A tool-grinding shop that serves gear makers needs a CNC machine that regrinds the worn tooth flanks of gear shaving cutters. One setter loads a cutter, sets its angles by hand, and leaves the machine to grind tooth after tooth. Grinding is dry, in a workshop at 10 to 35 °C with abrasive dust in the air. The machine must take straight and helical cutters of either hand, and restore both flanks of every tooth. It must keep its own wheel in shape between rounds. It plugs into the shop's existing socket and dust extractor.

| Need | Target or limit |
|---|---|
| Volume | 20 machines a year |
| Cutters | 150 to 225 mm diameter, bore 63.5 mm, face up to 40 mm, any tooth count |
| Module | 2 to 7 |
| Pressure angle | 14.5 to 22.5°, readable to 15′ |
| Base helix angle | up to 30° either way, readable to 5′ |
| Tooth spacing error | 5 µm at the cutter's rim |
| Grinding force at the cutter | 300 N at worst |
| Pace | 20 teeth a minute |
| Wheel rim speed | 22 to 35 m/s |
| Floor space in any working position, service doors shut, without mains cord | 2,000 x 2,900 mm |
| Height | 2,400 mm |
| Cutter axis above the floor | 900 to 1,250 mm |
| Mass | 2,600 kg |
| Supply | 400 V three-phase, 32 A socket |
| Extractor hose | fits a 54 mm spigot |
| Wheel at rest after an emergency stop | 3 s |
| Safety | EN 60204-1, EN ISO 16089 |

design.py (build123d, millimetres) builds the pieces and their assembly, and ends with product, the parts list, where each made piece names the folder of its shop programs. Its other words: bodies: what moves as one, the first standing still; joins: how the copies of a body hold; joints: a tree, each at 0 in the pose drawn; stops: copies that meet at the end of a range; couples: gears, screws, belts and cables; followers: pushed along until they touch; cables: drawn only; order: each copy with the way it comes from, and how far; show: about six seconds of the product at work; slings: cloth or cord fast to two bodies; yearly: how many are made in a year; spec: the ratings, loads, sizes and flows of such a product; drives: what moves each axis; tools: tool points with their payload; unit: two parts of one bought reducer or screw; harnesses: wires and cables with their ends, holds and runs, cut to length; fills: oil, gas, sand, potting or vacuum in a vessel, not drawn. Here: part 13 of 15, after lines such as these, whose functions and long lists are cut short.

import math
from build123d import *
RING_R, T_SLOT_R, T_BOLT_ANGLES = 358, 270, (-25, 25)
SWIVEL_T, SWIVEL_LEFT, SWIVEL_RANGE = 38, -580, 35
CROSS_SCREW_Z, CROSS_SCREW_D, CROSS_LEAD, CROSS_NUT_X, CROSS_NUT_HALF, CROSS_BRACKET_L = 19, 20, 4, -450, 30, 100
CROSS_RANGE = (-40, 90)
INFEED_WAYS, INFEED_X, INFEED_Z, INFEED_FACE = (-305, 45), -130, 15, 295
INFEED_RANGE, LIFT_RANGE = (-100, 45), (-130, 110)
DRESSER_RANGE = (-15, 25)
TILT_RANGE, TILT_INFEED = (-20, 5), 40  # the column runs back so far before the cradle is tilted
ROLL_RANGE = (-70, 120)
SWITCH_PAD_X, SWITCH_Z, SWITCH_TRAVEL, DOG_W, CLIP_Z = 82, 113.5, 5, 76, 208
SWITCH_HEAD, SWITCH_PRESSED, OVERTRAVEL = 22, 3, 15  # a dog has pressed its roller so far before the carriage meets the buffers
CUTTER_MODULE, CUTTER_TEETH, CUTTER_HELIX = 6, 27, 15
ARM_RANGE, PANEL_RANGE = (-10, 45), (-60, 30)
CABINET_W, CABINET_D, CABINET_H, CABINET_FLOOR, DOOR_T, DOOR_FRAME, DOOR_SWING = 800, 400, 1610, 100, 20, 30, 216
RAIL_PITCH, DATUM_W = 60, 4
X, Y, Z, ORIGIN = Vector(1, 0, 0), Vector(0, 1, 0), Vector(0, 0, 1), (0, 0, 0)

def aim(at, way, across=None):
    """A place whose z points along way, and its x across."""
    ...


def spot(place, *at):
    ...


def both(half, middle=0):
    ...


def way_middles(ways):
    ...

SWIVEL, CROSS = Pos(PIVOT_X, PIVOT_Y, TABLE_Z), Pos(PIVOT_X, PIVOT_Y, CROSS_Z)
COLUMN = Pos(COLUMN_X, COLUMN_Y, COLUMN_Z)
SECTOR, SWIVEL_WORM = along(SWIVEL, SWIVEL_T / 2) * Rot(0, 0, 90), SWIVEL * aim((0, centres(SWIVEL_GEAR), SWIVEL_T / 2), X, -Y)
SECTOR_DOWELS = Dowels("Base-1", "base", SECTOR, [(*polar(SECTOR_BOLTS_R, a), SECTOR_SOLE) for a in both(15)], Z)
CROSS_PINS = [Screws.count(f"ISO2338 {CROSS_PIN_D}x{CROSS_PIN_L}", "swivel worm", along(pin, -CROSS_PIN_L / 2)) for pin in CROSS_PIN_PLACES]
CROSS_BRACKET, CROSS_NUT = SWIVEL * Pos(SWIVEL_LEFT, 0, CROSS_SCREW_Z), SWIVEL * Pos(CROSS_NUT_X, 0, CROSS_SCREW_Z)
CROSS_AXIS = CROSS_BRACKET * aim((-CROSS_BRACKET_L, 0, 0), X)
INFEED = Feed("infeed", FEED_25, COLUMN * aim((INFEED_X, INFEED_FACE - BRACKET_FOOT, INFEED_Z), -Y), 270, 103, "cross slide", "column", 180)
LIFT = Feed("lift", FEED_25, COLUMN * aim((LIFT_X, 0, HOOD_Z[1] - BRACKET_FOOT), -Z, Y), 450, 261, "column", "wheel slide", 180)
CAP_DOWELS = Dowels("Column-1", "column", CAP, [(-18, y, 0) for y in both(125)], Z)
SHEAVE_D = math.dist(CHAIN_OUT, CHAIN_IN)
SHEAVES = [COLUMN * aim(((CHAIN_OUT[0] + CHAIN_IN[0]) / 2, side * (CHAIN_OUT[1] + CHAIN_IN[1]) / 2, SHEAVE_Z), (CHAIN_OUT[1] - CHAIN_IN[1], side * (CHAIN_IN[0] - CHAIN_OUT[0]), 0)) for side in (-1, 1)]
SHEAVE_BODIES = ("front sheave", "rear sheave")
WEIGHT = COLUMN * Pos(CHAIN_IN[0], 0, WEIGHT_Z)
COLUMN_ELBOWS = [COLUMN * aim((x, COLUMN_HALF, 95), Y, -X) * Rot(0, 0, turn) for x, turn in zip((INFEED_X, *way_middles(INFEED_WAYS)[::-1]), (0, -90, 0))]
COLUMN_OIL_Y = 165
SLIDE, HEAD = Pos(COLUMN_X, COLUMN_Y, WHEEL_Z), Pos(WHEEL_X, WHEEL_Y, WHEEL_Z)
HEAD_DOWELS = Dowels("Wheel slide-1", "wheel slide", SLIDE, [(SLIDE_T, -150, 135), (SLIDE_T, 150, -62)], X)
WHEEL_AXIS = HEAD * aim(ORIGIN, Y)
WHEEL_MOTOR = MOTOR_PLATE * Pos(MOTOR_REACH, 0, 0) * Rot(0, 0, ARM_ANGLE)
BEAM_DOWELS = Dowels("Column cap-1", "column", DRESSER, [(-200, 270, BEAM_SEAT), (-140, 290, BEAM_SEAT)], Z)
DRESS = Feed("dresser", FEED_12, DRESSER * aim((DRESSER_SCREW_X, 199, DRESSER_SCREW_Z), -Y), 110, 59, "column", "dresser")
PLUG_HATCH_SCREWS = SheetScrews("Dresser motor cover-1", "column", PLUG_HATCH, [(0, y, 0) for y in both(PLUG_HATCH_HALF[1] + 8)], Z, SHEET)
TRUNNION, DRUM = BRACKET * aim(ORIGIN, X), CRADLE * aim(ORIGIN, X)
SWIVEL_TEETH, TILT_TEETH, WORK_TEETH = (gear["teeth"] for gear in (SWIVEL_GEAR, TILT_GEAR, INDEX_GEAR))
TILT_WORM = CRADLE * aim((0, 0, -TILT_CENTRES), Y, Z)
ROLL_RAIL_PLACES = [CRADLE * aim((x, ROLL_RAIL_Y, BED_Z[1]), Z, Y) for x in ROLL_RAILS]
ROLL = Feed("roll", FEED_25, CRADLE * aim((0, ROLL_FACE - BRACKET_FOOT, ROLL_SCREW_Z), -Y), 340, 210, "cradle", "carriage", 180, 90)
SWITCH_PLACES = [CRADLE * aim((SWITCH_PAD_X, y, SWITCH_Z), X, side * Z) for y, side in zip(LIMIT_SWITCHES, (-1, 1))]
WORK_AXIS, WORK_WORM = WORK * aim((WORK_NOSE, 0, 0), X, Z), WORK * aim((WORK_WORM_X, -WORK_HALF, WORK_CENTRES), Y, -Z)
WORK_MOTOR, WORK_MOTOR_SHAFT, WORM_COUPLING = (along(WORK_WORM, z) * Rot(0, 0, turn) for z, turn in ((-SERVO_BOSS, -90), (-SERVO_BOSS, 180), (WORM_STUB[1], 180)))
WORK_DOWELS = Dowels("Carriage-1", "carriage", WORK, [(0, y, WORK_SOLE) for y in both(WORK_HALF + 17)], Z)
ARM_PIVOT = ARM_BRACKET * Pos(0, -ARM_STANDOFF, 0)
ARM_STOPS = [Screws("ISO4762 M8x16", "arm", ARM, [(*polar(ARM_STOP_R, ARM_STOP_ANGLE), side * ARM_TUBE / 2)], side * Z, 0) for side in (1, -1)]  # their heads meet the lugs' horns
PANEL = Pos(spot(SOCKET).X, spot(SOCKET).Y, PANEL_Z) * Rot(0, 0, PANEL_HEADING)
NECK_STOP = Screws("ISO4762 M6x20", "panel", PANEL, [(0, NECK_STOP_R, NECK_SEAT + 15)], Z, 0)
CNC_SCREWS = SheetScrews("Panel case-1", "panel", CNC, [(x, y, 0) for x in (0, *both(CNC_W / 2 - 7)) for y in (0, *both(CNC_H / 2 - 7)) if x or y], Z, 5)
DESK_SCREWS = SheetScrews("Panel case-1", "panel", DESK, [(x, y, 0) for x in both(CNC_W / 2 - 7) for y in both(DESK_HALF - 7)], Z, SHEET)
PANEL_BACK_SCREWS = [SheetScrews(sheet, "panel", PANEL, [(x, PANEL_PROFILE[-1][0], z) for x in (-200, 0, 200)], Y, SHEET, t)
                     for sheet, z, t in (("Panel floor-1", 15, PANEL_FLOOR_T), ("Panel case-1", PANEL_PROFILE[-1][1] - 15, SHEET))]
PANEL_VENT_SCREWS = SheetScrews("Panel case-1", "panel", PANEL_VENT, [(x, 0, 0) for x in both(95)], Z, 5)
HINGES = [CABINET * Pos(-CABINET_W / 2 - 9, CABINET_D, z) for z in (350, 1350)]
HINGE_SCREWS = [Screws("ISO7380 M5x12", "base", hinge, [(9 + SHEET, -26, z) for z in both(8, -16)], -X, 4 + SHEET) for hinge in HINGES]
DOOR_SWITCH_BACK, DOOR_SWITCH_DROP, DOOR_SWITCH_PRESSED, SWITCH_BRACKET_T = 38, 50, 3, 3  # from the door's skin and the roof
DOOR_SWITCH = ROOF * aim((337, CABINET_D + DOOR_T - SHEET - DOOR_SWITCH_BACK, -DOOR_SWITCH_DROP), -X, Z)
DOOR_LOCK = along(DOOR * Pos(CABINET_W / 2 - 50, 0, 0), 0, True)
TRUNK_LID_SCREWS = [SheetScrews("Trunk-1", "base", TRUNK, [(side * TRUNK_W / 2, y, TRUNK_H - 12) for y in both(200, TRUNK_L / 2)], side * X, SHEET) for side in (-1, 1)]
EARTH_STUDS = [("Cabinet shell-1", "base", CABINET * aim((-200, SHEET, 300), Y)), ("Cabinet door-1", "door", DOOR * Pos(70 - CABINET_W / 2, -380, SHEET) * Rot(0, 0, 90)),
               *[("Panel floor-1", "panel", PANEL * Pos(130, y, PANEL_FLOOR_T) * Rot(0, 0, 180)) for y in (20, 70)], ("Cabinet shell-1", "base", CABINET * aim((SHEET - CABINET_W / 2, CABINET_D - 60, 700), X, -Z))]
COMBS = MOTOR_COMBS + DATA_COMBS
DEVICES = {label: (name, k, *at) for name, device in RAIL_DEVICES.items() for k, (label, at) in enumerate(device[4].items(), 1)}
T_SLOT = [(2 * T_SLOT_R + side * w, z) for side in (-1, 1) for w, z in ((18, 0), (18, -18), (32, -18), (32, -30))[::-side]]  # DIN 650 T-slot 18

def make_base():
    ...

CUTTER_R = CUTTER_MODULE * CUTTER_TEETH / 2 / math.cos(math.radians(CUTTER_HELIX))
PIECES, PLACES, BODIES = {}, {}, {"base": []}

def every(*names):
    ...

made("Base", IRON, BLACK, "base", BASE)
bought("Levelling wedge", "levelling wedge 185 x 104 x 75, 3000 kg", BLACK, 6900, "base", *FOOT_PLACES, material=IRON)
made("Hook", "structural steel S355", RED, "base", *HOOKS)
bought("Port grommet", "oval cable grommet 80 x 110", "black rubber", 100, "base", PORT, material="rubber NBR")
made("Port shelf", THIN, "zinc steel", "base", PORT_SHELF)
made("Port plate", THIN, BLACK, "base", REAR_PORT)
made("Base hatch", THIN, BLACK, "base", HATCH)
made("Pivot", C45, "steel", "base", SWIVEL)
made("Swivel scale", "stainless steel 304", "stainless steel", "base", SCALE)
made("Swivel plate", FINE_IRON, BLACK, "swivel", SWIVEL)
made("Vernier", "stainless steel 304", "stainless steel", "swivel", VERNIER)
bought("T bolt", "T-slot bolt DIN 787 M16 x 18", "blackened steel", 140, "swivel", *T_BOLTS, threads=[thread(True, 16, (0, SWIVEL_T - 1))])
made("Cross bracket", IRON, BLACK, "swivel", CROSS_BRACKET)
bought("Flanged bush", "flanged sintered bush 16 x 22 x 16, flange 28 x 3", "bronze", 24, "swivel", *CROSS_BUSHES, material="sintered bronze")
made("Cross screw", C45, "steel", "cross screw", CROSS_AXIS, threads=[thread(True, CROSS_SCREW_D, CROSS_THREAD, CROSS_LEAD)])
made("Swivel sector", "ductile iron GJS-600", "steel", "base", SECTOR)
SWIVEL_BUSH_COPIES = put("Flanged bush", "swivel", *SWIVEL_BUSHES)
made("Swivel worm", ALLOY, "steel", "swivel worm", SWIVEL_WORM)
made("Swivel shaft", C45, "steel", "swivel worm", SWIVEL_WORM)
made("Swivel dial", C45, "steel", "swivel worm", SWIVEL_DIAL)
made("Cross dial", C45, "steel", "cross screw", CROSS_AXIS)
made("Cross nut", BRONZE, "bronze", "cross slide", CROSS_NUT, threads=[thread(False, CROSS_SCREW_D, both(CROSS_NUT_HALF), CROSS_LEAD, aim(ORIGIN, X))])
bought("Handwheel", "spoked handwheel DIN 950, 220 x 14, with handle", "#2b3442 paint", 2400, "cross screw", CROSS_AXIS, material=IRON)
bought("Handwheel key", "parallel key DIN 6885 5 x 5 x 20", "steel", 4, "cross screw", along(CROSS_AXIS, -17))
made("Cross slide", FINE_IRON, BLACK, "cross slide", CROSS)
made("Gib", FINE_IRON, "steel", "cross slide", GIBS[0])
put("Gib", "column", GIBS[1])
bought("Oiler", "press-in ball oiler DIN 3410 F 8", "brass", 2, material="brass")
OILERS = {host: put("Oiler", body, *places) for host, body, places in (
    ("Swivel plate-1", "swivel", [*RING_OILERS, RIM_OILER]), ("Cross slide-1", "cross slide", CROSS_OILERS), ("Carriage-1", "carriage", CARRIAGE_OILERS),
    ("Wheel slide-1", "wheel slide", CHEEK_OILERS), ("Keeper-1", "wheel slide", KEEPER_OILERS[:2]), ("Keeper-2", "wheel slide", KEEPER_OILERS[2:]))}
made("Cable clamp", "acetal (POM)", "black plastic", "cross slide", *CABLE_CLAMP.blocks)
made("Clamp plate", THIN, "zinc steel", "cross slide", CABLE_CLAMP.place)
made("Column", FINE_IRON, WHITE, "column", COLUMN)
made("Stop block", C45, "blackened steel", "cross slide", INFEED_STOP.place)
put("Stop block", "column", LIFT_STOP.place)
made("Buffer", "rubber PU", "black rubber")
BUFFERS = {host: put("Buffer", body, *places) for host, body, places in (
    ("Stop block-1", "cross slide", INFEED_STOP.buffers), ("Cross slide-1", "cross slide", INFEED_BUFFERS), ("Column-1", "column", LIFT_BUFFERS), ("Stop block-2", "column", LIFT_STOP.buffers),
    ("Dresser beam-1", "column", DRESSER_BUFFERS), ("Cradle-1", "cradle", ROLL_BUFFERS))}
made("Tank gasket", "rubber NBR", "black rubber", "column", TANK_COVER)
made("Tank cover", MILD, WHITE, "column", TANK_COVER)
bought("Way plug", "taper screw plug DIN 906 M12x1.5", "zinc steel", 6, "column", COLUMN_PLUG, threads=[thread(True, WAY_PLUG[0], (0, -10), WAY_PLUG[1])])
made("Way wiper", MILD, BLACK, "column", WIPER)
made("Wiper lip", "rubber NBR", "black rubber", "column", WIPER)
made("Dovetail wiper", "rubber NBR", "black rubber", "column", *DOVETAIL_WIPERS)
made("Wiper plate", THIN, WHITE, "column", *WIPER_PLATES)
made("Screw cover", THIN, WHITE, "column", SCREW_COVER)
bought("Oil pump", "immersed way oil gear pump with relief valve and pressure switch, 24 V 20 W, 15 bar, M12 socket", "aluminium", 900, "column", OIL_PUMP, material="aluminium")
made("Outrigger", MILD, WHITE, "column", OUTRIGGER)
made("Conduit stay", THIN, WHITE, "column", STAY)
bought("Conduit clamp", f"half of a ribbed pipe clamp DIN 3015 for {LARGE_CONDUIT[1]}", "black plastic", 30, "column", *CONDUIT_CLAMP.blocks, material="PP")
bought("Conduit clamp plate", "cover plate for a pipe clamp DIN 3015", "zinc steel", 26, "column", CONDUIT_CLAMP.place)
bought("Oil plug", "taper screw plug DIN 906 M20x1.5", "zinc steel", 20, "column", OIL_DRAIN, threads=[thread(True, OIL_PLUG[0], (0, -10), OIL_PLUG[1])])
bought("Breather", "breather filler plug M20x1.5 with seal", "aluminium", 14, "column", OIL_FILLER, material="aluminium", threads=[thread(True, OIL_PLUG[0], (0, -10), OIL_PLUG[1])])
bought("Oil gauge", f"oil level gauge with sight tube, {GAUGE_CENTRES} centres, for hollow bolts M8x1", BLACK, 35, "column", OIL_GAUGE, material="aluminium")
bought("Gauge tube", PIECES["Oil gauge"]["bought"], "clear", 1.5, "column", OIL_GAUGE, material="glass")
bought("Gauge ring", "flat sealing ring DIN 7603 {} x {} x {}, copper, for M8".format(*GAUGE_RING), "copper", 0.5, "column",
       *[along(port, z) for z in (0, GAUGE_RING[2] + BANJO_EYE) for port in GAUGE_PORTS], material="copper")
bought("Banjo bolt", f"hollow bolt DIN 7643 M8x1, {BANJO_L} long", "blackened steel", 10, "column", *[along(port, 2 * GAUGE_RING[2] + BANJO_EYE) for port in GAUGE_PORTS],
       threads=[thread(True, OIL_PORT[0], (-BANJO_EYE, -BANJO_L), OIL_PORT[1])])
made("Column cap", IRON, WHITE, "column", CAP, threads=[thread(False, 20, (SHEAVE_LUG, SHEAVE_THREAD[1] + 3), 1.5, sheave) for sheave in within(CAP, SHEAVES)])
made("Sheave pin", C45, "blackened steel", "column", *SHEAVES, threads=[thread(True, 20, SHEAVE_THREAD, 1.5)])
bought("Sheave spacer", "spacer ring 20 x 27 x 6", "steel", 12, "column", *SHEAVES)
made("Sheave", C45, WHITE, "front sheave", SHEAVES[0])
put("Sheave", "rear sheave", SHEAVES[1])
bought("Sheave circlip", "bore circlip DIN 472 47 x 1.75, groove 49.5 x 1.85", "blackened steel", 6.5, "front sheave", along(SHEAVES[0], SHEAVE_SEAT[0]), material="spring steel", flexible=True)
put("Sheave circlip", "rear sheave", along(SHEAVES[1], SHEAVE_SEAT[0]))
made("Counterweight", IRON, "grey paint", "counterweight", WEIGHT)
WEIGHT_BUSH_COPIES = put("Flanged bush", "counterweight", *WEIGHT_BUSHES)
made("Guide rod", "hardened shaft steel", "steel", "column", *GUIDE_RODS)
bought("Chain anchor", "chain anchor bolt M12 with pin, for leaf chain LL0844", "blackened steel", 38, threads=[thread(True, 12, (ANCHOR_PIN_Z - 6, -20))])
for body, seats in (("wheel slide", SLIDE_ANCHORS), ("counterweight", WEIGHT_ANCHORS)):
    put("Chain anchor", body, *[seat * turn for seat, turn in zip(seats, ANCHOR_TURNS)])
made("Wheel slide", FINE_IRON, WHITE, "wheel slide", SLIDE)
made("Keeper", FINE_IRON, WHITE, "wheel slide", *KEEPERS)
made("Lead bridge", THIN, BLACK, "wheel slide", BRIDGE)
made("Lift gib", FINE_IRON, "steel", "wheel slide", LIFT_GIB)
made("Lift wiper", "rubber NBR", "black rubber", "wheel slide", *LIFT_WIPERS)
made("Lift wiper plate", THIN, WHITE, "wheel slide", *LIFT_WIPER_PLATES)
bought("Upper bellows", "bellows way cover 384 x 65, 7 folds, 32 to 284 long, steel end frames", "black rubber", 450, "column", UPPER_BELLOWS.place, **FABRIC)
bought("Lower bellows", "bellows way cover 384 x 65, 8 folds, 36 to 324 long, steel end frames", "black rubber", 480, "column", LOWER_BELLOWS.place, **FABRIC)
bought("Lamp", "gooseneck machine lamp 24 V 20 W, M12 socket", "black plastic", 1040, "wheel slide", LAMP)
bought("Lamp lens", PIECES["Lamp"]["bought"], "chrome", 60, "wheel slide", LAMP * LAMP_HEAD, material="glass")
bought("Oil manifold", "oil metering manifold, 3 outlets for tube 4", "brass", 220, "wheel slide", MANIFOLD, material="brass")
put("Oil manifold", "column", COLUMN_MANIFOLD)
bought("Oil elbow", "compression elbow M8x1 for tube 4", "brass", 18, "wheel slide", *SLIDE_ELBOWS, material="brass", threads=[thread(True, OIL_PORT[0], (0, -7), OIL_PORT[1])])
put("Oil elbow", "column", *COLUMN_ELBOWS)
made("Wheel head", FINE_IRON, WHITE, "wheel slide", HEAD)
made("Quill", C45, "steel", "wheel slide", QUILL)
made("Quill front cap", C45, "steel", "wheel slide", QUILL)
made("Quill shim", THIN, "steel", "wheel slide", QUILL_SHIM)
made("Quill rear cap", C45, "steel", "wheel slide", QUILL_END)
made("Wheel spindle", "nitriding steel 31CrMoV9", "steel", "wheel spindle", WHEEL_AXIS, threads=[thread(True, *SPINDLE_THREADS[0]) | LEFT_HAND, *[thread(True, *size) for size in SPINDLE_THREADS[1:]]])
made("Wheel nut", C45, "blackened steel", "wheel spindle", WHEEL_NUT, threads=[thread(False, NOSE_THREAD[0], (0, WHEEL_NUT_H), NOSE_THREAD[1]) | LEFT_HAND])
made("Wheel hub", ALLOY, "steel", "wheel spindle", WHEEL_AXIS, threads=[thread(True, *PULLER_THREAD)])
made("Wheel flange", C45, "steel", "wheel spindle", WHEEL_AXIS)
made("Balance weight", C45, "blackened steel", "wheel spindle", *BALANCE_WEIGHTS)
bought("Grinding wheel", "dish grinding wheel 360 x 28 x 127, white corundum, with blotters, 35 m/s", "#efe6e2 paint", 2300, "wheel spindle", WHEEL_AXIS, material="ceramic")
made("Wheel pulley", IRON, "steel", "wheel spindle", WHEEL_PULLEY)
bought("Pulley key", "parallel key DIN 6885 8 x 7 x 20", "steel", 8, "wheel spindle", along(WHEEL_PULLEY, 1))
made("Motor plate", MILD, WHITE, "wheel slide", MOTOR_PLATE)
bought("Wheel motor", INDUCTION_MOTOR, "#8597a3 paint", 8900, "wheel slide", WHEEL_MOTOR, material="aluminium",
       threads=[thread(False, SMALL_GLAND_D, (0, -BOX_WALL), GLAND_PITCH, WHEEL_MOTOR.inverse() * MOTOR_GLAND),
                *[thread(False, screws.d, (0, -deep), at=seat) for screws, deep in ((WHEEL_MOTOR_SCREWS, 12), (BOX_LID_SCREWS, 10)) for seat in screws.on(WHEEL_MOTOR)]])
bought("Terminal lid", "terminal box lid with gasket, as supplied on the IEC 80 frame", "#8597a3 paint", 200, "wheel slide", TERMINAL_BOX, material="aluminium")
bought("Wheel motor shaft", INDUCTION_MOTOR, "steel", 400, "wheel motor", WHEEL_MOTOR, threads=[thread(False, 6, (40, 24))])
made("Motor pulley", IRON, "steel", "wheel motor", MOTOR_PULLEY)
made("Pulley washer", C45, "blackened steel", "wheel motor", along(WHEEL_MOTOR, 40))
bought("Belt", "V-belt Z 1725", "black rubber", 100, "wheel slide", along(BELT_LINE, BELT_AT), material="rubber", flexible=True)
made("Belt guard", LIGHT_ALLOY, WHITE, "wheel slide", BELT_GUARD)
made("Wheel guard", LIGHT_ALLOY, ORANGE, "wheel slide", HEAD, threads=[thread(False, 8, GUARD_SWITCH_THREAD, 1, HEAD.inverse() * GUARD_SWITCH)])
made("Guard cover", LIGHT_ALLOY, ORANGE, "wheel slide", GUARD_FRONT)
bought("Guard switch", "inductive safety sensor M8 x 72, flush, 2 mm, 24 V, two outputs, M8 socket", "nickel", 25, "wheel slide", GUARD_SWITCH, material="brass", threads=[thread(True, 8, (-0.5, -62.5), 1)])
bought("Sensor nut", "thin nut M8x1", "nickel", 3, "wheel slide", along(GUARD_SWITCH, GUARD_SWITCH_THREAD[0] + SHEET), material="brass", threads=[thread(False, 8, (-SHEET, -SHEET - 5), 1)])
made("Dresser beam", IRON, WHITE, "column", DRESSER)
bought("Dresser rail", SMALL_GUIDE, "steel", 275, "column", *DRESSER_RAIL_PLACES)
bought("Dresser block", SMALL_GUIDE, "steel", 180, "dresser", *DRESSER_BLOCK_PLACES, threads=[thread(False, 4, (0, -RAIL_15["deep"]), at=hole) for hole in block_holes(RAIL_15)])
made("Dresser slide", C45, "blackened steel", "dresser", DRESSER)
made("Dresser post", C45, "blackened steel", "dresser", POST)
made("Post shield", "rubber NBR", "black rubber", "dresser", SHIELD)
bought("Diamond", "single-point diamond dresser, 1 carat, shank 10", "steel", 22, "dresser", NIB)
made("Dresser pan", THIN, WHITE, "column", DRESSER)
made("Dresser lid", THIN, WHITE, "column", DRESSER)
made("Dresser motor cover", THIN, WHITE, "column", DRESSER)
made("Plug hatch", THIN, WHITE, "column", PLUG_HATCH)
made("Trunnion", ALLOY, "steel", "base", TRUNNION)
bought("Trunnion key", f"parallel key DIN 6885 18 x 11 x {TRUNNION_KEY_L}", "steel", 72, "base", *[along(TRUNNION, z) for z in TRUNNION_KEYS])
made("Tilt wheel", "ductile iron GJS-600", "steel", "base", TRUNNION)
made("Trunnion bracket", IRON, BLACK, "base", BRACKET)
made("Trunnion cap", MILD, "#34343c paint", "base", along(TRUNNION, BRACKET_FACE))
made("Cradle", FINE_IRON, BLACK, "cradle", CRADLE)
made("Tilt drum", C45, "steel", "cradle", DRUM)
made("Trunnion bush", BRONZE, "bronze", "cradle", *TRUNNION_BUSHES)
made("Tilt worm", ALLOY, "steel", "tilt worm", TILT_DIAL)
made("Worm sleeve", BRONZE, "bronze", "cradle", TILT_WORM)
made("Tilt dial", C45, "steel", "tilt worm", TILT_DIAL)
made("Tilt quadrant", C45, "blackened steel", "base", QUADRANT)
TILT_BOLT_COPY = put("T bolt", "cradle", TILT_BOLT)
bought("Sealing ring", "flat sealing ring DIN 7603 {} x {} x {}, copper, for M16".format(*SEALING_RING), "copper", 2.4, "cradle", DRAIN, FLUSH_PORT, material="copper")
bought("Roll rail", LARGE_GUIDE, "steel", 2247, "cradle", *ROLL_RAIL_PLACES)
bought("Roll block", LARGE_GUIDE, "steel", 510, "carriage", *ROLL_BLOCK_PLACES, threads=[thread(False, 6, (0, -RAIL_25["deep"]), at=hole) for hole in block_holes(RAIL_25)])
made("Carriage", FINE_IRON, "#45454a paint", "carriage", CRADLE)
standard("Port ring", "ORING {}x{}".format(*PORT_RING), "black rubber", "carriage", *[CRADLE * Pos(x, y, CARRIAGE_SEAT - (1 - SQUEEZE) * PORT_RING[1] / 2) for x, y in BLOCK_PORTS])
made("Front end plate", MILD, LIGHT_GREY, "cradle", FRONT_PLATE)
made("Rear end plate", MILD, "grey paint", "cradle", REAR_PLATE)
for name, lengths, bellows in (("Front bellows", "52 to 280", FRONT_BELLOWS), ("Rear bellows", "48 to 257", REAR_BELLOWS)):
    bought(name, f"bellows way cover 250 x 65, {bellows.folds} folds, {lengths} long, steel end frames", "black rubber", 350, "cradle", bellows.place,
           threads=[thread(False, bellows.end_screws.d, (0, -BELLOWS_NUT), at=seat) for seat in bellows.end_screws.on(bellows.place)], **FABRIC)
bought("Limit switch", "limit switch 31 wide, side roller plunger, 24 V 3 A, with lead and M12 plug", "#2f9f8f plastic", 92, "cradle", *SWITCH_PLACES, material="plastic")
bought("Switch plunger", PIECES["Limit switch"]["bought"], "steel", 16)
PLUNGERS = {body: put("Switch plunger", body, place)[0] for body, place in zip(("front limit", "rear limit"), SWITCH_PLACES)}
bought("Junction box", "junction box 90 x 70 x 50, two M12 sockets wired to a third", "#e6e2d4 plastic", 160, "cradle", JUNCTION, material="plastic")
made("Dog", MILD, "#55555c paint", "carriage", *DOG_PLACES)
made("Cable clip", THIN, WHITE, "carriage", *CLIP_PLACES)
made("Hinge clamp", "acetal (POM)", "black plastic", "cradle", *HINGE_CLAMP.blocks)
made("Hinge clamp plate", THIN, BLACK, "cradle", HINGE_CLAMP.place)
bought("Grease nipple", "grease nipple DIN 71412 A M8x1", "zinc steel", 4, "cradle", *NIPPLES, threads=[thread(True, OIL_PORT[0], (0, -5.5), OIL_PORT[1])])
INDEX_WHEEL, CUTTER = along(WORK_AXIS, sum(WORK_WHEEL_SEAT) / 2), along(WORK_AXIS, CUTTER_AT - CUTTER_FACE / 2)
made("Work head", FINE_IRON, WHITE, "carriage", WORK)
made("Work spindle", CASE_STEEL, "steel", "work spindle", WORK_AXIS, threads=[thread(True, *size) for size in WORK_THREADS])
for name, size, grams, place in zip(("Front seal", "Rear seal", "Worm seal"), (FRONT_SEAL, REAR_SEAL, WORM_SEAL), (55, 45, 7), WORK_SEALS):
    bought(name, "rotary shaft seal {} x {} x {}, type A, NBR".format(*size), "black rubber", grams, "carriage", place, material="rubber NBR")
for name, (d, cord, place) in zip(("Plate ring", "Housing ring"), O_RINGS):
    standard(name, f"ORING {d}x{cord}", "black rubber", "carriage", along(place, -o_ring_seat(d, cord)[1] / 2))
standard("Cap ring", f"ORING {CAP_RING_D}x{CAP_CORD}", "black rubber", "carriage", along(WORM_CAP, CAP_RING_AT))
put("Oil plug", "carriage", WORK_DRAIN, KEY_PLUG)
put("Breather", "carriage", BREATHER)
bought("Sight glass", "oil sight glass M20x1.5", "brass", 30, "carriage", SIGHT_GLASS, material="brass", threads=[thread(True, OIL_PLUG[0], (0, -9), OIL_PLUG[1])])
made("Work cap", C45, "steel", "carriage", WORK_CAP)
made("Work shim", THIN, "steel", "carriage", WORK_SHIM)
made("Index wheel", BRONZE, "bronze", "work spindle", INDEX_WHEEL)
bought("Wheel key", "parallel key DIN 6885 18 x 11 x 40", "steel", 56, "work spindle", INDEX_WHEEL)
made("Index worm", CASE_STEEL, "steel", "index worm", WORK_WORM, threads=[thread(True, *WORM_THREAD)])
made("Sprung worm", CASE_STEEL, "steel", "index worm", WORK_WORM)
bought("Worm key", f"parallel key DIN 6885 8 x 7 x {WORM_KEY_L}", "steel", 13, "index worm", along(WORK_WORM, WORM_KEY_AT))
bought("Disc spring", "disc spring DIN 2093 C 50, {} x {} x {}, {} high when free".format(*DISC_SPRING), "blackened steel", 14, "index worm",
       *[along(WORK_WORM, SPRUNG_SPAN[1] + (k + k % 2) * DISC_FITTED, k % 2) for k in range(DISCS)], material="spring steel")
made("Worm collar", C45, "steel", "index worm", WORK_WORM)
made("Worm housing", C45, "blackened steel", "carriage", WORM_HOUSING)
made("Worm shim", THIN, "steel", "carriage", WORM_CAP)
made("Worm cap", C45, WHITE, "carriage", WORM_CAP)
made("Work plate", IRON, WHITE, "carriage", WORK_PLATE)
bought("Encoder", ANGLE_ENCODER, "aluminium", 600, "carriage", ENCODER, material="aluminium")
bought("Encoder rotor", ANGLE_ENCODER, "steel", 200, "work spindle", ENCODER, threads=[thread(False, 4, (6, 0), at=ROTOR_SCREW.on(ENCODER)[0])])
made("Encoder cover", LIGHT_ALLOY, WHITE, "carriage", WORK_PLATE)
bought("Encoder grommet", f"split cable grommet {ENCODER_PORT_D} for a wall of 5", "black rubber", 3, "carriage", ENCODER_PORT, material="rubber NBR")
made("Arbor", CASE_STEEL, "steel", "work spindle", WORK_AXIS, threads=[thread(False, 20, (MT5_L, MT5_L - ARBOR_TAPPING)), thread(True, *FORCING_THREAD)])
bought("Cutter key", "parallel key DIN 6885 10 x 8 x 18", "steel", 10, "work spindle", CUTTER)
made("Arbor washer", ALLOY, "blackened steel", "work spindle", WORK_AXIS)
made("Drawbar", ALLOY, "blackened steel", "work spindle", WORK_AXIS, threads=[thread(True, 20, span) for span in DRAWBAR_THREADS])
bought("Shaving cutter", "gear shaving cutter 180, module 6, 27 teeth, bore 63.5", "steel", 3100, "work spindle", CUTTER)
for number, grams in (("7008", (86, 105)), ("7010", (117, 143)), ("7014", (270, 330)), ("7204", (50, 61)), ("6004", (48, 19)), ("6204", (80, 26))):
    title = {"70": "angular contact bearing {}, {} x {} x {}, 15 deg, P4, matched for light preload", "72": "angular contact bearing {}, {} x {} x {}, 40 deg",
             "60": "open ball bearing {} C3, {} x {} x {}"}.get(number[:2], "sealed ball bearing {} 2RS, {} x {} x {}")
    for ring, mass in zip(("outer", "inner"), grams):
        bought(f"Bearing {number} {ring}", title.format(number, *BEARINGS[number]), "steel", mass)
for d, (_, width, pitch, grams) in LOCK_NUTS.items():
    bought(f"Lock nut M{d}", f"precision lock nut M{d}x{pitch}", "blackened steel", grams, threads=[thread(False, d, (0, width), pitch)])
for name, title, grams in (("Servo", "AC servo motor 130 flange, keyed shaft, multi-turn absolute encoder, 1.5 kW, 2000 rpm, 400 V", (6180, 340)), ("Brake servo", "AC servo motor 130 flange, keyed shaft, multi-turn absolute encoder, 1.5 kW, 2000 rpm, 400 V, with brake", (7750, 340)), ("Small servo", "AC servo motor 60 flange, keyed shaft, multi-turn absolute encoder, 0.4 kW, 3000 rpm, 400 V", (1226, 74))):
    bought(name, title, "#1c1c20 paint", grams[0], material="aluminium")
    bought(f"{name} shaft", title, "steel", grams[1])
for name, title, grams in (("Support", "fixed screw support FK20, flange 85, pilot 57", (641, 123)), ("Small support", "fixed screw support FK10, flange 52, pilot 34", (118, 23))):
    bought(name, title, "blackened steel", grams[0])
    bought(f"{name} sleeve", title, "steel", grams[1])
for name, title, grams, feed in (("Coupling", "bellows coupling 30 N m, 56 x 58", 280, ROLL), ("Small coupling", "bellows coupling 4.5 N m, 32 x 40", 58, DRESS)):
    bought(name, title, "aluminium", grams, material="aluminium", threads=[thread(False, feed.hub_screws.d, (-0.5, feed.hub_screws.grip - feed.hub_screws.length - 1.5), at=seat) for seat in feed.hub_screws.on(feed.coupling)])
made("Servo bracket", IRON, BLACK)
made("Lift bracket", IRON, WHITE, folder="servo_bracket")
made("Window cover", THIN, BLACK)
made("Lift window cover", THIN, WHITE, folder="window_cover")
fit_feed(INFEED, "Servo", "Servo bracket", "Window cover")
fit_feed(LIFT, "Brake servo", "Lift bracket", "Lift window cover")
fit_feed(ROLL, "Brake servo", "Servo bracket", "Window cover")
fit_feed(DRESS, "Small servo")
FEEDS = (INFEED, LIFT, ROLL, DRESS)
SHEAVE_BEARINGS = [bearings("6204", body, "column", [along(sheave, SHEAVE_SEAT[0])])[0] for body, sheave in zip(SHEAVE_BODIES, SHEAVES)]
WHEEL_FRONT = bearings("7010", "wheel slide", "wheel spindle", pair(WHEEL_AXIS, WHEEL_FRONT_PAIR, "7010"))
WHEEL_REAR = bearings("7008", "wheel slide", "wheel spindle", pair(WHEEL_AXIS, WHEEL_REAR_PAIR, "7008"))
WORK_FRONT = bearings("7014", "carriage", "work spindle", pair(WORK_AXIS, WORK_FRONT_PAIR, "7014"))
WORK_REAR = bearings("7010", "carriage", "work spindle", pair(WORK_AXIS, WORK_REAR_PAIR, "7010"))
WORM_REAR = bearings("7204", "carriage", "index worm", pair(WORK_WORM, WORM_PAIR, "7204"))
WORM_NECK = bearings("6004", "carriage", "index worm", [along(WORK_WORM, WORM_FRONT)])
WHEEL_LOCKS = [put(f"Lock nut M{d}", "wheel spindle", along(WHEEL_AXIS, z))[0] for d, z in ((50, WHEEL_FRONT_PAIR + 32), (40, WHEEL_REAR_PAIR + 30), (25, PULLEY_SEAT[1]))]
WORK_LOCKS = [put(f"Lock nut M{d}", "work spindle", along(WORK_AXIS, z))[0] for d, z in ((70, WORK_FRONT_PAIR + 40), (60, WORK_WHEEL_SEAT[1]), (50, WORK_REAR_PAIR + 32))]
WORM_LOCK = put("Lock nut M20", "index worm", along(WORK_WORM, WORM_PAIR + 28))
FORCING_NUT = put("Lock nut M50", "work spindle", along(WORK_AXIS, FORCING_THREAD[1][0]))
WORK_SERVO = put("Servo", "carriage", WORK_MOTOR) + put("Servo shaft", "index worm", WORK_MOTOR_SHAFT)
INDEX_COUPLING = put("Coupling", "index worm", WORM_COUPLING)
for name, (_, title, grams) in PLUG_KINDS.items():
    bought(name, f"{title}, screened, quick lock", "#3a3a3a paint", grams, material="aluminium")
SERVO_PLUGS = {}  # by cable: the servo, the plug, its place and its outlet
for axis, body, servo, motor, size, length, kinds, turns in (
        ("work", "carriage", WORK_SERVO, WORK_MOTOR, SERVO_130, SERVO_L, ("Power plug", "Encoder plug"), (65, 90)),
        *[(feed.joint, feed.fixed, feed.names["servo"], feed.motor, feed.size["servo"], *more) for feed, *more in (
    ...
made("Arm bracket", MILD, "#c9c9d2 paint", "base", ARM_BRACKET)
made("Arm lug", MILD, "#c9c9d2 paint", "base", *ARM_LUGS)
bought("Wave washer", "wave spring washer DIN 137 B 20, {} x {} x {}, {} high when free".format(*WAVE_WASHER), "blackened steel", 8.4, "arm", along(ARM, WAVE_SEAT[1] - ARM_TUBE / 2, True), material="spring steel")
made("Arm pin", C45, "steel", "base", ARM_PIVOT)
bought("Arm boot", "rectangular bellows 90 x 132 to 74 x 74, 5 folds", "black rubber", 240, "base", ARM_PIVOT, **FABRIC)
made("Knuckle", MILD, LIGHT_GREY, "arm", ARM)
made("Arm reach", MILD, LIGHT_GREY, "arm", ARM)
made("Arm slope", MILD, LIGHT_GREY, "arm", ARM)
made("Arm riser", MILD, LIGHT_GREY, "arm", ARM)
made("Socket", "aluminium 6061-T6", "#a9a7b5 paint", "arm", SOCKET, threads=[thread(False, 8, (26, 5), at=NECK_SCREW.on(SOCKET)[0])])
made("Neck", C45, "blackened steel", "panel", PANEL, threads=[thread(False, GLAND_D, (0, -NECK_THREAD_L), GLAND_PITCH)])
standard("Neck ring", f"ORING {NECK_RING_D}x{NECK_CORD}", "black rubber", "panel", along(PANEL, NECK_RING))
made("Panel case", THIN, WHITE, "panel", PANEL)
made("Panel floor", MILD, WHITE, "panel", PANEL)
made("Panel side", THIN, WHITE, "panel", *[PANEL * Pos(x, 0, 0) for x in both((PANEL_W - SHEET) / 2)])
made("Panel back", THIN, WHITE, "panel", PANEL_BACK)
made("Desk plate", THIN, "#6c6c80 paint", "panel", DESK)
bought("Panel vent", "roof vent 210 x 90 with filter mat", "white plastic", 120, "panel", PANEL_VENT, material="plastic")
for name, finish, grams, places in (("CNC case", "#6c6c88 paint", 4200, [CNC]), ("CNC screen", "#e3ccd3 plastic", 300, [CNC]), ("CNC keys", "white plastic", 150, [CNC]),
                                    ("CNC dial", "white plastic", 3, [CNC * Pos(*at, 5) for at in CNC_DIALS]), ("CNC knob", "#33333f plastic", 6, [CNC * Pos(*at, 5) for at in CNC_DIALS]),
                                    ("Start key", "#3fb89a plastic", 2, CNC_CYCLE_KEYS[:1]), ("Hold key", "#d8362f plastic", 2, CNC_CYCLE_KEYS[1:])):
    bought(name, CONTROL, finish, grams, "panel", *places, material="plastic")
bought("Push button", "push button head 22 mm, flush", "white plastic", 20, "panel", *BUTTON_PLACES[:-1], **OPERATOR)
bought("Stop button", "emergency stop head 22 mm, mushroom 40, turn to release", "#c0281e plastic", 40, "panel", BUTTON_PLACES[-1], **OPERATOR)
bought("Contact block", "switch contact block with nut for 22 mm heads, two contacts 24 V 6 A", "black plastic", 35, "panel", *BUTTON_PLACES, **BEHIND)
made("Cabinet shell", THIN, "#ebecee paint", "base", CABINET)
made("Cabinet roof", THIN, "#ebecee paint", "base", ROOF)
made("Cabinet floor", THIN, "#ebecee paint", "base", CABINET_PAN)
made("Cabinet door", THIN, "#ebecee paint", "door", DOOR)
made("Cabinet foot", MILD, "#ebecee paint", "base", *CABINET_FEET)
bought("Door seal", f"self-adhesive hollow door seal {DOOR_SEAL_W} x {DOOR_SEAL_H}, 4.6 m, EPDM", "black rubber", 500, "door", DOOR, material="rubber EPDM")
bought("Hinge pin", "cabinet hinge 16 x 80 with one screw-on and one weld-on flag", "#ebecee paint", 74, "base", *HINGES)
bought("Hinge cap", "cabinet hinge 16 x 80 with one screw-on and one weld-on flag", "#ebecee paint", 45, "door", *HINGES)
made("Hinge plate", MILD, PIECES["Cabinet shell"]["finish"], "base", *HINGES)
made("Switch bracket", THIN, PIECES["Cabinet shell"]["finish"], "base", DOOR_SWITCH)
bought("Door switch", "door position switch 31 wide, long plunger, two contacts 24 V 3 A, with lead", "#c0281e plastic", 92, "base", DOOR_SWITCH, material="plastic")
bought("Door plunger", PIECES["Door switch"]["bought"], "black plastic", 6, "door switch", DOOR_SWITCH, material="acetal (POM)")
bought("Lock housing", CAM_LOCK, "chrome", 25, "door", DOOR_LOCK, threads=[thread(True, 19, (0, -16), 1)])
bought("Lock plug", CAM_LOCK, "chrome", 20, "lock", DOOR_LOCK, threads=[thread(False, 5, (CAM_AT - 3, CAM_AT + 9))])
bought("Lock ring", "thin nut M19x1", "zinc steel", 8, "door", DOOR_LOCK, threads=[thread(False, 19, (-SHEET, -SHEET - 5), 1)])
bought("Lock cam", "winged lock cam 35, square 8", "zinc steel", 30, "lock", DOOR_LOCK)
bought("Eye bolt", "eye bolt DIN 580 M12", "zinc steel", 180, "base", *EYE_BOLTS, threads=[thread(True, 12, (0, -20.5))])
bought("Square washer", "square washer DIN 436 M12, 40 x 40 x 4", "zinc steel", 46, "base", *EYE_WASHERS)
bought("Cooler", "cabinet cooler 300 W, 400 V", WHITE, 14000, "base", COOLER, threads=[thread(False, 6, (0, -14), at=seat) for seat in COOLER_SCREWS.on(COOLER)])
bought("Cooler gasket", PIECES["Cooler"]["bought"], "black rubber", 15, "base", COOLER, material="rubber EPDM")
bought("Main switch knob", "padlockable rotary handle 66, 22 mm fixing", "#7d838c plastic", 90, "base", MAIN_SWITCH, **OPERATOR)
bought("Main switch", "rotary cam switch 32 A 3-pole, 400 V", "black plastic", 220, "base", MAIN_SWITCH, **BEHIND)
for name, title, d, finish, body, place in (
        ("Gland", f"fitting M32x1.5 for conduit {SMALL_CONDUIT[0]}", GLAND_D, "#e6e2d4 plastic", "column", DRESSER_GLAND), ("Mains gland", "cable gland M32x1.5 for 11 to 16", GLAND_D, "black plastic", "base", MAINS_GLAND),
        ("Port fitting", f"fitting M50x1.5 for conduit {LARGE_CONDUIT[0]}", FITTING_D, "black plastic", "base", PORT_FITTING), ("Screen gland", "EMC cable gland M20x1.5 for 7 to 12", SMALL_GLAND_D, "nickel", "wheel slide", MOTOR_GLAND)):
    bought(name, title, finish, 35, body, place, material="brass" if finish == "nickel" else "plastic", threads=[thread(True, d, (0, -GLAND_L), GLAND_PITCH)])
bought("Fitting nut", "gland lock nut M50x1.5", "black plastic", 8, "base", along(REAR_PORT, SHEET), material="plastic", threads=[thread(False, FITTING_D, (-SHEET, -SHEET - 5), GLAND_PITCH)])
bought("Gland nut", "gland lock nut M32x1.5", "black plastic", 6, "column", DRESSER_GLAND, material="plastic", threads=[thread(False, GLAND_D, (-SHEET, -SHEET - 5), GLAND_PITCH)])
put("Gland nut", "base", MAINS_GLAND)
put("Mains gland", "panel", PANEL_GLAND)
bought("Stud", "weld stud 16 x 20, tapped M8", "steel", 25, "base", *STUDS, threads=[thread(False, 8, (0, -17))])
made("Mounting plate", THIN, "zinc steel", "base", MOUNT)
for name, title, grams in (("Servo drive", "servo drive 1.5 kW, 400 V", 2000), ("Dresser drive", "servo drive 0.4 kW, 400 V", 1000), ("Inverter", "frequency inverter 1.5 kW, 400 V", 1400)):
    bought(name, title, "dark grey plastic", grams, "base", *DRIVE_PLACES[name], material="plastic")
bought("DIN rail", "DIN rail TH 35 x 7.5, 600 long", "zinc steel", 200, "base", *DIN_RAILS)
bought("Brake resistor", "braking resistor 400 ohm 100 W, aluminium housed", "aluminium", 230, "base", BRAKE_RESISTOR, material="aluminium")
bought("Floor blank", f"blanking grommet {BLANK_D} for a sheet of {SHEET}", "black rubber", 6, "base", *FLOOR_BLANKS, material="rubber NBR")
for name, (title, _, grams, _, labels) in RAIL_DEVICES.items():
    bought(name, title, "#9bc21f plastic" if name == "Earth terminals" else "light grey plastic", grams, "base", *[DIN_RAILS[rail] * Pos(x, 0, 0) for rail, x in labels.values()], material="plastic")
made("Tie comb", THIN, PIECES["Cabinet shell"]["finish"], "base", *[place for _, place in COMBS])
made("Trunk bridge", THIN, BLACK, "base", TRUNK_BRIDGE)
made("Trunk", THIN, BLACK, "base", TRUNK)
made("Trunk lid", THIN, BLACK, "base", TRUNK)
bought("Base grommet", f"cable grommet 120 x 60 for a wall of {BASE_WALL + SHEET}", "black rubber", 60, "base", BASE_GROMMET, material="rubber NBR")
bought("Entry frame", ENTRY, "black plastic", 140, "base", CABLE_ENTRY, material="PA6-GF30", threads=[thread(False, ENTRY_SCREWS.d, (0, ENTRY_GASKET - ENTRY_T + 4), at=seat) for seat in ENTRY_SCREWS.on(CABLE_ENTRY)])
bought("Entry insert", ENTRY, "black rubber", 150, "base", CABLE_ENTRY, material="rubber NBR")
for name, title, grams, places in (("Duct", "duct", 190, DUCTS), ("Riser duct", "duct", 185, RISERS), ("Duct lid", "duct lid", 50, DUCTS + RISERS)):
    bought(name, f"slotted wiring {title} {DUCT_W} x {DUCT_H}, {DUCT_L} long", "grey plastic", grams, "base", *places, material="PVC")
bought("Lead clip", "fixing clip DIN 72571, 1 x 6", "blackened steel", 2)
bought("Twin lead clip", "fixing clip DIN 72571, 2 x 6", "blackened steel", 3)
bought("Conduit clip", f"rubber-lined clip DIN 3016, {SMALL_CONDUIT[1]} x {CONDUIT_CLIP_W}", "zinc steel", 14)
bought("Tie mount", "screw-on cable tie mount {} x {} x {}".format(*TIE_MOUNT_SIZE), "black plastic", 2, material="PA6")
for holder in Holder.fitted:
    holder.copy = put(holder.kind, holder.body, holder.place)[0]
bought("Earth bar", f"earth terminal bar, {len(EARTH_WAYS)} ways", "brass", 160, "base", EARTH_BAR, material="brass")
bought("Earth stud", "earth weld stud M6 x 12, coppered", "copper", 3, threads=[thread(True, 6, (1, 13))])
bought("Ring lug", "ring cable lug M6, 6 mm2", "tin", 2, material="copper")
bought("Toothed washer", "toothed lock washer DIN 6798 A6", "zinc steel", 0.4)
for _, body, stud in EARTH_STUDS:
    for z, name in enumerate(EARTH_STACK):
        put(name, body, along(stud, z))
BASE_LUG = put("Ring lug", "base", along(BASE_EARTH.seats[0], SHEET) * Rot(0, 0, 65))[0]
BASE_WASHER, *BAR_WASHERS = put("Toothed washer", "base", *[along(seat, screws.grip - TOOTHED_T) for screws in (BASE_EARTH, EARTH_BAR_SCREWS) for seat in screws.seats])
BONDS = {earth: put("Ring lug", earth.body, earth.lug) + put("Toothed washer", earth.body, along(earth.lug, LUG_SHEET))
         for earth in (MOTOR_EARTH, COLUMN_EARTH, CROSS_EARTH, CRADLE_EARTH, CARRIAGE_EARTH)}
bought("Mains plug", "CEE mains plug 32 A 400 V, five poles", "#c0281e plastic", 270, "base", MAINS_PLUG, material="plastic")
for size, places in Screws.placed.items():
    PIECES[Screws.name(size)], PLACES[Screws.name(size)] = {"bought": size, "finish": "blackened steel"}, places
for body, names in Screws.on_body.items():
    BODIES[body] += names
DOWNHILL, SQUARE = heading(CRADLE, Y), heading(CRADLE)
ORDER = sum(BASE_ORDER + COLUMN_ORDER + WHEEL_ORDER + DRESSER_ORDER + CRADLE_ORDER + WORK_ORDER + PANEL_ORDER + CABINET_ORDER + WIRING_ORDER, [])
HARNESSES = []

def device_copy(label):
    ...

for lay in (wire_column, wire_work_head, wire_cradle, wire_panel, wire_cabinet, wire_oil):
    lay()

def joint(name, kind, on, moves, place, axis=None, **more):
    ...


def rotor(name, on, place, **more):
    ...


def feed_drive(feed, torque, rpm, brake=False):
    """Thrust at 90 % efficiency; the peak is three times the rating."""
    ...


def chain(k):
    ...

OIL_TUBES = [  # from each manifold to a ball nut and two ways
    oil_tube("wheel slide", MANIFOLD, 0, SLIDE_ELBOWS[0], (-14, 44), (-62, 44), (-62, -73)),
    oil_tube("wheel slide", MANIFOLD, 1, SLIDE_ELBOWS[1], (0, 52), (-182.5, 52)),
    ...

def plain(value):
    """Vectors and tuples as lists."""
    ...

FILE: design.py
GRINDING = dict(swivel=-14, cross=79, infeed=15, lift=50, roll=70, phase=2.6)
DRESSING = 21  # the diamond's tip lies in the wheel's face, and the lift draws the wheel past it


def stroke(roll, tooth):
    """The carriage and the work spindle roll together on the cutter's pitch circle."""
    return {"roll": GRINDING["roll"] + roll, "work spindle": GRINDING["phase"] + math.degrees(roll / CUTTER_R) + tooth * 360 / CUTTER_TEETH}


product = plain({
    "name": "CNC gear shaving cutter grinder",
    "yearly": 20,
    "pieces": PIECES,
    "bodies": BODIES,
    "joins": [
        ["Pivot-1", "Base-1", "press"], ["Trunnion cap-1", "Trunnion bracket-1", "press"], ["Arm pin-1", "Arm lug-1", "press"],
        ["Trunnion bush-1", "Tilt drum-1", "press"], ["Trunnion bush-2", "Cradle-1", "press"], ["Post shield-1", "Dresser post-1", "snap"], ["Arm boot-1", "Arm bracket-1", "glue"],
        ["Arm boot-1", "Arm reach-1", "glue"], *[[*INDEX_COUPLING, shaft, "clamp"] for shaft in ("Index worm-1", WORK_SERVO[1])],
        *[[rings[1], shaft, "press"] for shaft, row in (("Wheel spindle-1", WHEEL_FRONT + WHEEL_REAR), ("Work spindle-1", WORK_FRONT + WORK_REAR), ("Index worm-1", WORM_NECK + WORM_REAR)) for rings in row],
        *[[rings[0], sheave, "press"] for rings, sheave in zip(SHEAVE_BEARINGS, every("Sheave"))],
        *[[ring, sheave, "snap"] for ring, sheave in zip(every("Sheave circlip"), every("Sheave"))], *CAP_DOWELS.joins, *HEAD_DOWELS.joins, *BEAM_DOWELS.joins, *WORK_DOWELS.joins, *SECTOR_DOWELS.joins,
        *[[name, host, "press"] for name, host in zip(every("Flanged bush"), 2 * ["Cross bracket-1"] + 3 * ["Swivel plate-1"] + 2 * ["Counterweight-1"])], *[[pin, "Swivel shaft-1", "press"] for pin in CROSS_PINS],
        *[[name, host, kind] for kind, hosts in (("press", OILERS), ("glue", BUFFERS)) for host, names in hosts.items() for name in names], *[[name, "Cabinet floor-1", "snap"] for name in every("Floor blank")],
        *[[feed.names["coupling"][0], shaft, "clamp"] for feed in FEEDS for shaft in (feed.names["screw"][0], feed.names["servo"][1])],
        *[[name, "Base-1", "snap"] for name in every("Port grommet")], *[["Base-1", name, "rests"] for name in every("Levelling wedge")],
        ["Encoder grommet-1", "Encoder cover-1", "snap"], ["Front seal-1", "Work head-1", "press"], ["Rear seal-1", "Work plate-1", "press"], ["Worm seal-1", "Work head-1", "press"],
        ["Door seal-1", "Cabinet door-1", "glue"], ["Base grommet-1", "Base-1", "snap"],
        *[[lid, duct, "snap"] for lid, duct in zip(every("Duct lid"), every("Duct", "Riser duct"))], *[[name, "Arm bracket-1", "weld"] for name in every("Arm lug")],
        *[[host, stud, "weld"] for stud, (host, *_) in zip(every("Earth stud", "Tie comb"), EARTH_STUDS + COMBS)], ["Trunk-1", "Trunk bridge-1", "weld"],
        *[[plug, servo, "snap"] for servo, plug, *_ in SERVO_PLUGS.values()],
        ["Arm reach-1", "Knuckle-1", "weld"], ["Arm slope-1", "Arm reach-1", "weld"], ["Arm riser-1", "Arm slope-1", "weld"],
        *[[name, "Panel case-1", "weld"] for name in every("Panel side", "Panel floor")], *[[name, "Panel floor-1", "weld"] for name in every("Panel side")],
        *[["Cabinet shell-1", name, "weld"] for name in every("Cabinet roof", "Cabinet floor", "Cabinet foot", "Stud", "Hinge plate")], ["Switch bracket-1", "Cabinet roof-1", "weld"],
        *[[name, "Cabinet door-1", "weld"] for name in every("Hinge cap")], *[join for screws in (CNC_SCREWS, DESK_SCREWS, PANEL_VENT_SCREWS, PLUG_HATCH_SCREWS, *PANEL_BACK_SCREWS, *TRUNK_LID_SCREWS) for join in screws.joins],
        *[[device_copy(label), f"DIN rail-{rail + 1}", "snap"] for label, (_, _, rail, _) in DEVICES.items()]],
    "joints": [
        joint("swivel", "hinge", "base", "swivel", SWIVEL, range=both(SWIVEL_RANGE), holds_by=["T bolt-1", "Base-1"]),
        rotor("swivel worm", "swivel", SWIVEL_WORM, range=both(SWIVEL_TEETH * SWIVEL_RANGE), after={"lift": LIFT_RANGE[1]}),
        rotor("cross screw", "swivel", CROSS_AXIS, range=[-360 * x / CROSS_LEAD for x in CROSS_RANGE[::-1]]),
        joint("cross", "slide", "swivel", "cross slide", CROSS_NUT, X, range=CROSS_RANGE),
        joint("infeed", "slide", "cross slide", "column", INFEED.nut, Y, range=INFEED_RANGE, after={"lift": LIFT_RANGE[1]}),
        joint("lift", "slide", "column", "wheel slide", LIFT.nut, Z, range=LIFT_RANGE),
        joint("counterweight", "slide", "column", "counterweight", WEIGHT, -Z, range=LIFT_RANGE),
        rotor("front sheave", "column", SHEAVES[0]), rotor("rear sheave", "column", SHEAVES[1]),
        rotor("wheel spindle", "wheel slide", WHEEL_AXIS), rotor("wheel motor", "wheel slide", WHEEL_MOTOR),
        joint("dresser", "slide", "column", "dresser", DRESS.nut, Y, range=DRESSER_RANGE),
        joint("tilt", "hinge", "base", "cradle", TRUNNION, -X, range=TILT_RANGE, holds_by=[*TILT_BOLT_COPY, "Tilt quadrant-1"]),
        rotor("tilt worm", "cradle", TILT_WORM, range=[-TILT_TEETH * a for a in TILT_RANGE[::-1]], after={"infeed": TILT_INFEED}),
        joint("roll", "slide", "cradle", "carriage", ROLL.nut, DOWNHILL, range=ROLL_RANGE, after={"lift": GRINDING["lift"]}),
        rotor("work spindle", "carriage", WORK_AXIS), rotor("index worm", "carriage", WORK_WORM),
        *[rotor(feed.rotor, feed.fixed, feed.place) for feed in FEEDS],
        *[joint(body, "slide", "cradle", body, place * aim((0, SWITCH_HEAD, 20), -Z), range=(0, SWITCH_TRAVEL)) for body, place in zip(PLUNGERS, SWITCH_PLACES)],
        joint("door switch", "slide", "base", "door switch", DOOR_SWITCH * aim((0, 0, 15), -Y), range=(-DOOR_SWITCH_PRESSED, SWITCH_TRAVEL - DOOR_SWITCH_PRESSED)),
        rotor("arm", "base", ARM_PIVOT, range=ARM_RANGE, holds_by=["Wave washer-1", "Arm lug-2"]), rotor("panel", "arm", PANEL, range=PANEL_RANGE, holds_by=["Neck ring-1", "Socket-1"]),
        rotor("door", "base", HINGES[0], range=(0, DOOR_SWING), after={"lock": 90}), rotor("lock", "door", DOOR_LOCK, range=(0, 90))],
    "stops": [
        {"joint": "cross", "at": CROSS_RANGE[0], "between": ["Cross nut-1", "Cross screw-1"]}, {"joint": "cross", "at": CROSS_RANGE[1], "between": ["Cross nut-1", "Swivel plate-1"]},
        *[{"joint": "arm", "at": end, "between": ["Arm lug-1", ARM_STOPS[0].copies[0]]} for end in ARM_RANGE],
        *[{"joint": "panel", "at": end, "between": ["Socket-1", NECK_STOP.copies[0]]} for end in PANEL_RANGE],
        {"joint": "infeed", "at": INFEED_RANGE[0], "between": ["Column-1", BUFFERS["Stop block-1"][0]]}, {"joint": "infeed", "at": INFEED_RANGE[1], "between": ["Column-1", BUFFERS["Cross slide-1"][0]]},
        *[{"joint": "lift", "at": end, "between": ["Wheel slide-1", BUFFERS[host][0]]} for end, host in zip(LIFT_RANGE, ("Column-1", "Stop block-2"))],
        *[{"joint": "roll", "at": end, "between": ["Carriage-1", pad]} for end, pad in zip(ROLL_RANGE, BUFFERS["Cradle-1"][::2])],
        *[{"joint": "dresser", "at": end, "between": ["Dresser slide-1", pad]} for end, pad in zip(DRESSER_RANGE, BUFFERS["Dresser beam-1"][::-1])],
        {"joint": "door", "at": DOOR_SWING, "between": ["Cabinet door-1", HINGE_SCREWS[0].copies[0]]}, {"joint": "door", "at": 0, "between": ["Cabinet door-1", "Cabinet shell-1"]}],
    "couples": [
        {"follows": "cross", "drive": "cross screw", "ratio": -CROSS_LEAD / 360, "between": ["Cross nut-1", "Cross screw-1"]},
        *[{"follows": feed.rotor, "drive": feed.joint, "ratio": 360 / feed.size["lead"], "between": feed.names["screw"] + feed.names["nut"], "unit": True} for feed in FEEDS],
        {"follows": "counterweight", "drive": "lift", "ratio": 1, "cable": True},
        *[{"follows": name, "drive": "lift", "ratio": side * math.degrees(2 / SHEAVE_D), "cable": True} for name, side in zip(SHEAVE_BODIES, (-1, 1))],
        {"follows": "wheel motor", "drive": "wheel spindle", "between": ["Motor pulley-1", "Wheel pulley-1"], "belt": "Belt-1"},
        {"follows": "swivel", "drive": "swivel worm", "ratio": -1 / SWIVEL_TEETH, "between": ["Swivel sector-1", "Swivel worm-1"]},
        {"follows": "tilt", "drive": "tilt worm", "ratio": -1 / TILT_TEETH, "between": ["Tilt wheel-1", "Tilt worm-1"]},
        {"follows": "index worm", "drive": "work spindle", "ratio": WORK_TEETH, "between": ["Index worm-1", "Index wheel-1"]}],
    "followers": [
        *[{"joint": body, "between": [plunger, dog], "toward": -1} for (body, plunger), dog in zip(PLUNGERS.items(), every("Dog"))],
        {"joint": "door switch", "between": ["Door plunger-1", "Cabinet door-1"], "toward": -1}],
    "fills": [{"in": "Work head-1", "of": "mineral oil", "litres": 4.5}, {"in": "Column-1", "of": "mineral oil", "litres": 3.5}],
    "slings": [["Upper bellows-1", "column", "wheel slide"], ["Lower bellows-1", "column", "wheel slide"], ["Front bellows-1", "cradle", "carriage"], ["Rear bellows-1", "cradle", "carriage"], ["Arm boot-1", "base", "arm"]],
    "drives": [
        feed_drive(INFEED, 7.16, 2000), feed_drive(LIFT, 7.16, 2000, True), feed_drive(ROLL, 7.16, 2000, True), feed_drive(DRESS, 1.27, 3000),
        {"joint": "wheel spindle", "by": every("Wheel motor", "Wheel motor shaft"), "rated": 6.9, "peak": 14, "speed": 8670, "brake": False},
        {"joint": "work spindle", "by": WORK_SERVO, "rated": 200, "peak": 600, "speed": 193, "brake": False}],
    "tools": [{"on": "Arbor-1", "at": spot(CUTTER), "payload_kg": 15}, {"on": "Wheel hub-1", "at": spot(HEAD), "payload_kg": 5}],
    # Supplies: 400 V three-phase 32 A (26 A with all at their ratings) through the mains gland, the main switch and three breakers (drives C25, power supply, cooler); 24 V 20 A through three breakers (IO module, CNC, drives).
    # Two contactors in series, held in by the safety relay, feed the mains filter and three branch breakers: C13 for each two servo drives, C6 for inverter and dresser drive.
    # The stop button, the guard switch and the door switch open that relay (stop category 1): its instant contacts make the drives brake, and the inverter stop the wheel in 1.5 s on its resistor; the contactors drop after 3 s.
    # Servo drives 1 to 4, 400 V 5 A each: infeed, lift, roll and work servos, each by a power and an encoder cable. Their 24 V stays on through a stop; drives 2 and 3 switch it to the brakes, by two cores of the power cable.
    # Dresser drive, 400 V 1.5 A: dresser servo and its encoder by the conduit. Inverter, 400 V 2.5 A: wheel motor. Cooler, 400 V 1 A.
    # The servos' absolute encoders keep each axis's home, and soft limits end its travel short of the buffers.
    # 24 V: CNC and buttons through the arm; lamp and oil pump by an interface relay each; the roll limit switches to the IO module, from which the bus runs on to the drives.
    # Earth: from the mains cord to the bar, and from there to cabinet, door, base, cross slide, column, wheel slide, cradle, carriage and panel; the motors by a core of their cables.
    "harnesses": HARNESSES,
    "cables": [chain(0), chain(1), *OIL_TUBES],  # the leaf chains and the rigid brass tubes
    "order": ORDER,
    "show": [
        {"move": {**move, "wheel spindle": 500 * (k + 1)}, "seconds": seconds} for k, (move, seconds) in enumerate((
            ({"dresser": DRESSING}, 0.3), ({"lift": LIFT_RANGE[1], "infeed": TILT_INFEED, "arm": 10, "panel": -25}, 0.7), ({"dresser": 0, "tilt worm": 10 * TILT_TEETH, "roll": -40}, 0.7),
            ({"tilt worm": 0, "swivel worm": -SWIVEL_TEETH * GRINDING["swivel"], "cross screw": -360 * GRINDING["cross"] / CROSS_LEAD, "infeed": GRINDING["infeed"], **stroke(0, 0)}, 1),
            ({"lift": GRINDING["lift"]}, 0.5), (stroke(12, 0), 0.3), (stroke(-12, 0), 0.5), (stroke(0, 0), 0.3),
            ({"lift": GRINDING["lift"] + 20}, 0.3), (stroke(0, 1), 0.4),
            ({"lift": GRINDING["lift"]}, 0.3), (stroke(12, 1), 0.3), (stroke(-12, 1), 0.5)))],
    "spec": {
        "size": [1620, 2480, 2110], "grams": 2300000,  # estimates; the mass is without oil
        "volts": 400, "watts": 8000,
        "mates": [
            ["Work spindle-1", "MT5 socket", spot(WORK_AXIS), -X], ["Arbor-1", "MT5 shank", spot(WORK_AXIS), X], ["Wheel hub-1", "wheel arbor 127"], ["Base-1", "T-slot 18", spot(SWIVEL, -T_SLOT_R, 0, T_SLOT[1][1]), Y],
            ["Work head-1", "servo 130 input", spot(WORK_MOTOR), -DOWNHILL], ["Lift bracket-1", "servo 130 input", spot(LIFT.motor), Z],
            ["Lift bracket-1", "FK 20 mount", spot(LIFT.place, 0, 0, LIFT.seat_at), Z], ["Carriage-1", "nut housing 25", spot(ROLL.nut), DOWNHILL],
            ["Cradle-1", "rail bed 25", spot(ROLL_RAIL_PLACES[0], RAIL_PITCH / 2, 0, 0), SQUARE]],
        "work": [{"drive": feed.joint, "by": "motor", "out": feed.joint, "travel": span[1] - span[0], "newtons": newtons, "rated": 8000}
                 for feed, span, newtons in ((ROLL, ROLL_RANGE, 300), (INFEED, INFEED_RANGE, 300), (LIFT, LIFT_RANGE, 300))],
        "flows": [{"of": "oil", "bar": 15, "in": spot(COLUMN_ELBOWS[1], 0, 0, -12), "out": spot(COLUMN, way_middles(INFEED_WAYS)[1], COLUMN_OIL_Y, 3), "open": {"infeed": 0}, "bore": 4}],
        "loads": [{"on": "Arbor-1", "newtons": 300, "way": -Y, "at": spot(CUTTER)}, {"on": "Wheel hub-1", "newtons": 300, "way": Y, "at": spot(HEAD)}, {"joint": "work spindle", "newton_metres": 25}]},
})

if __name__ == "__main__":
    assembly = Compound(children=[
        PLACES["Base"][0] * make_base(),  # Base-1
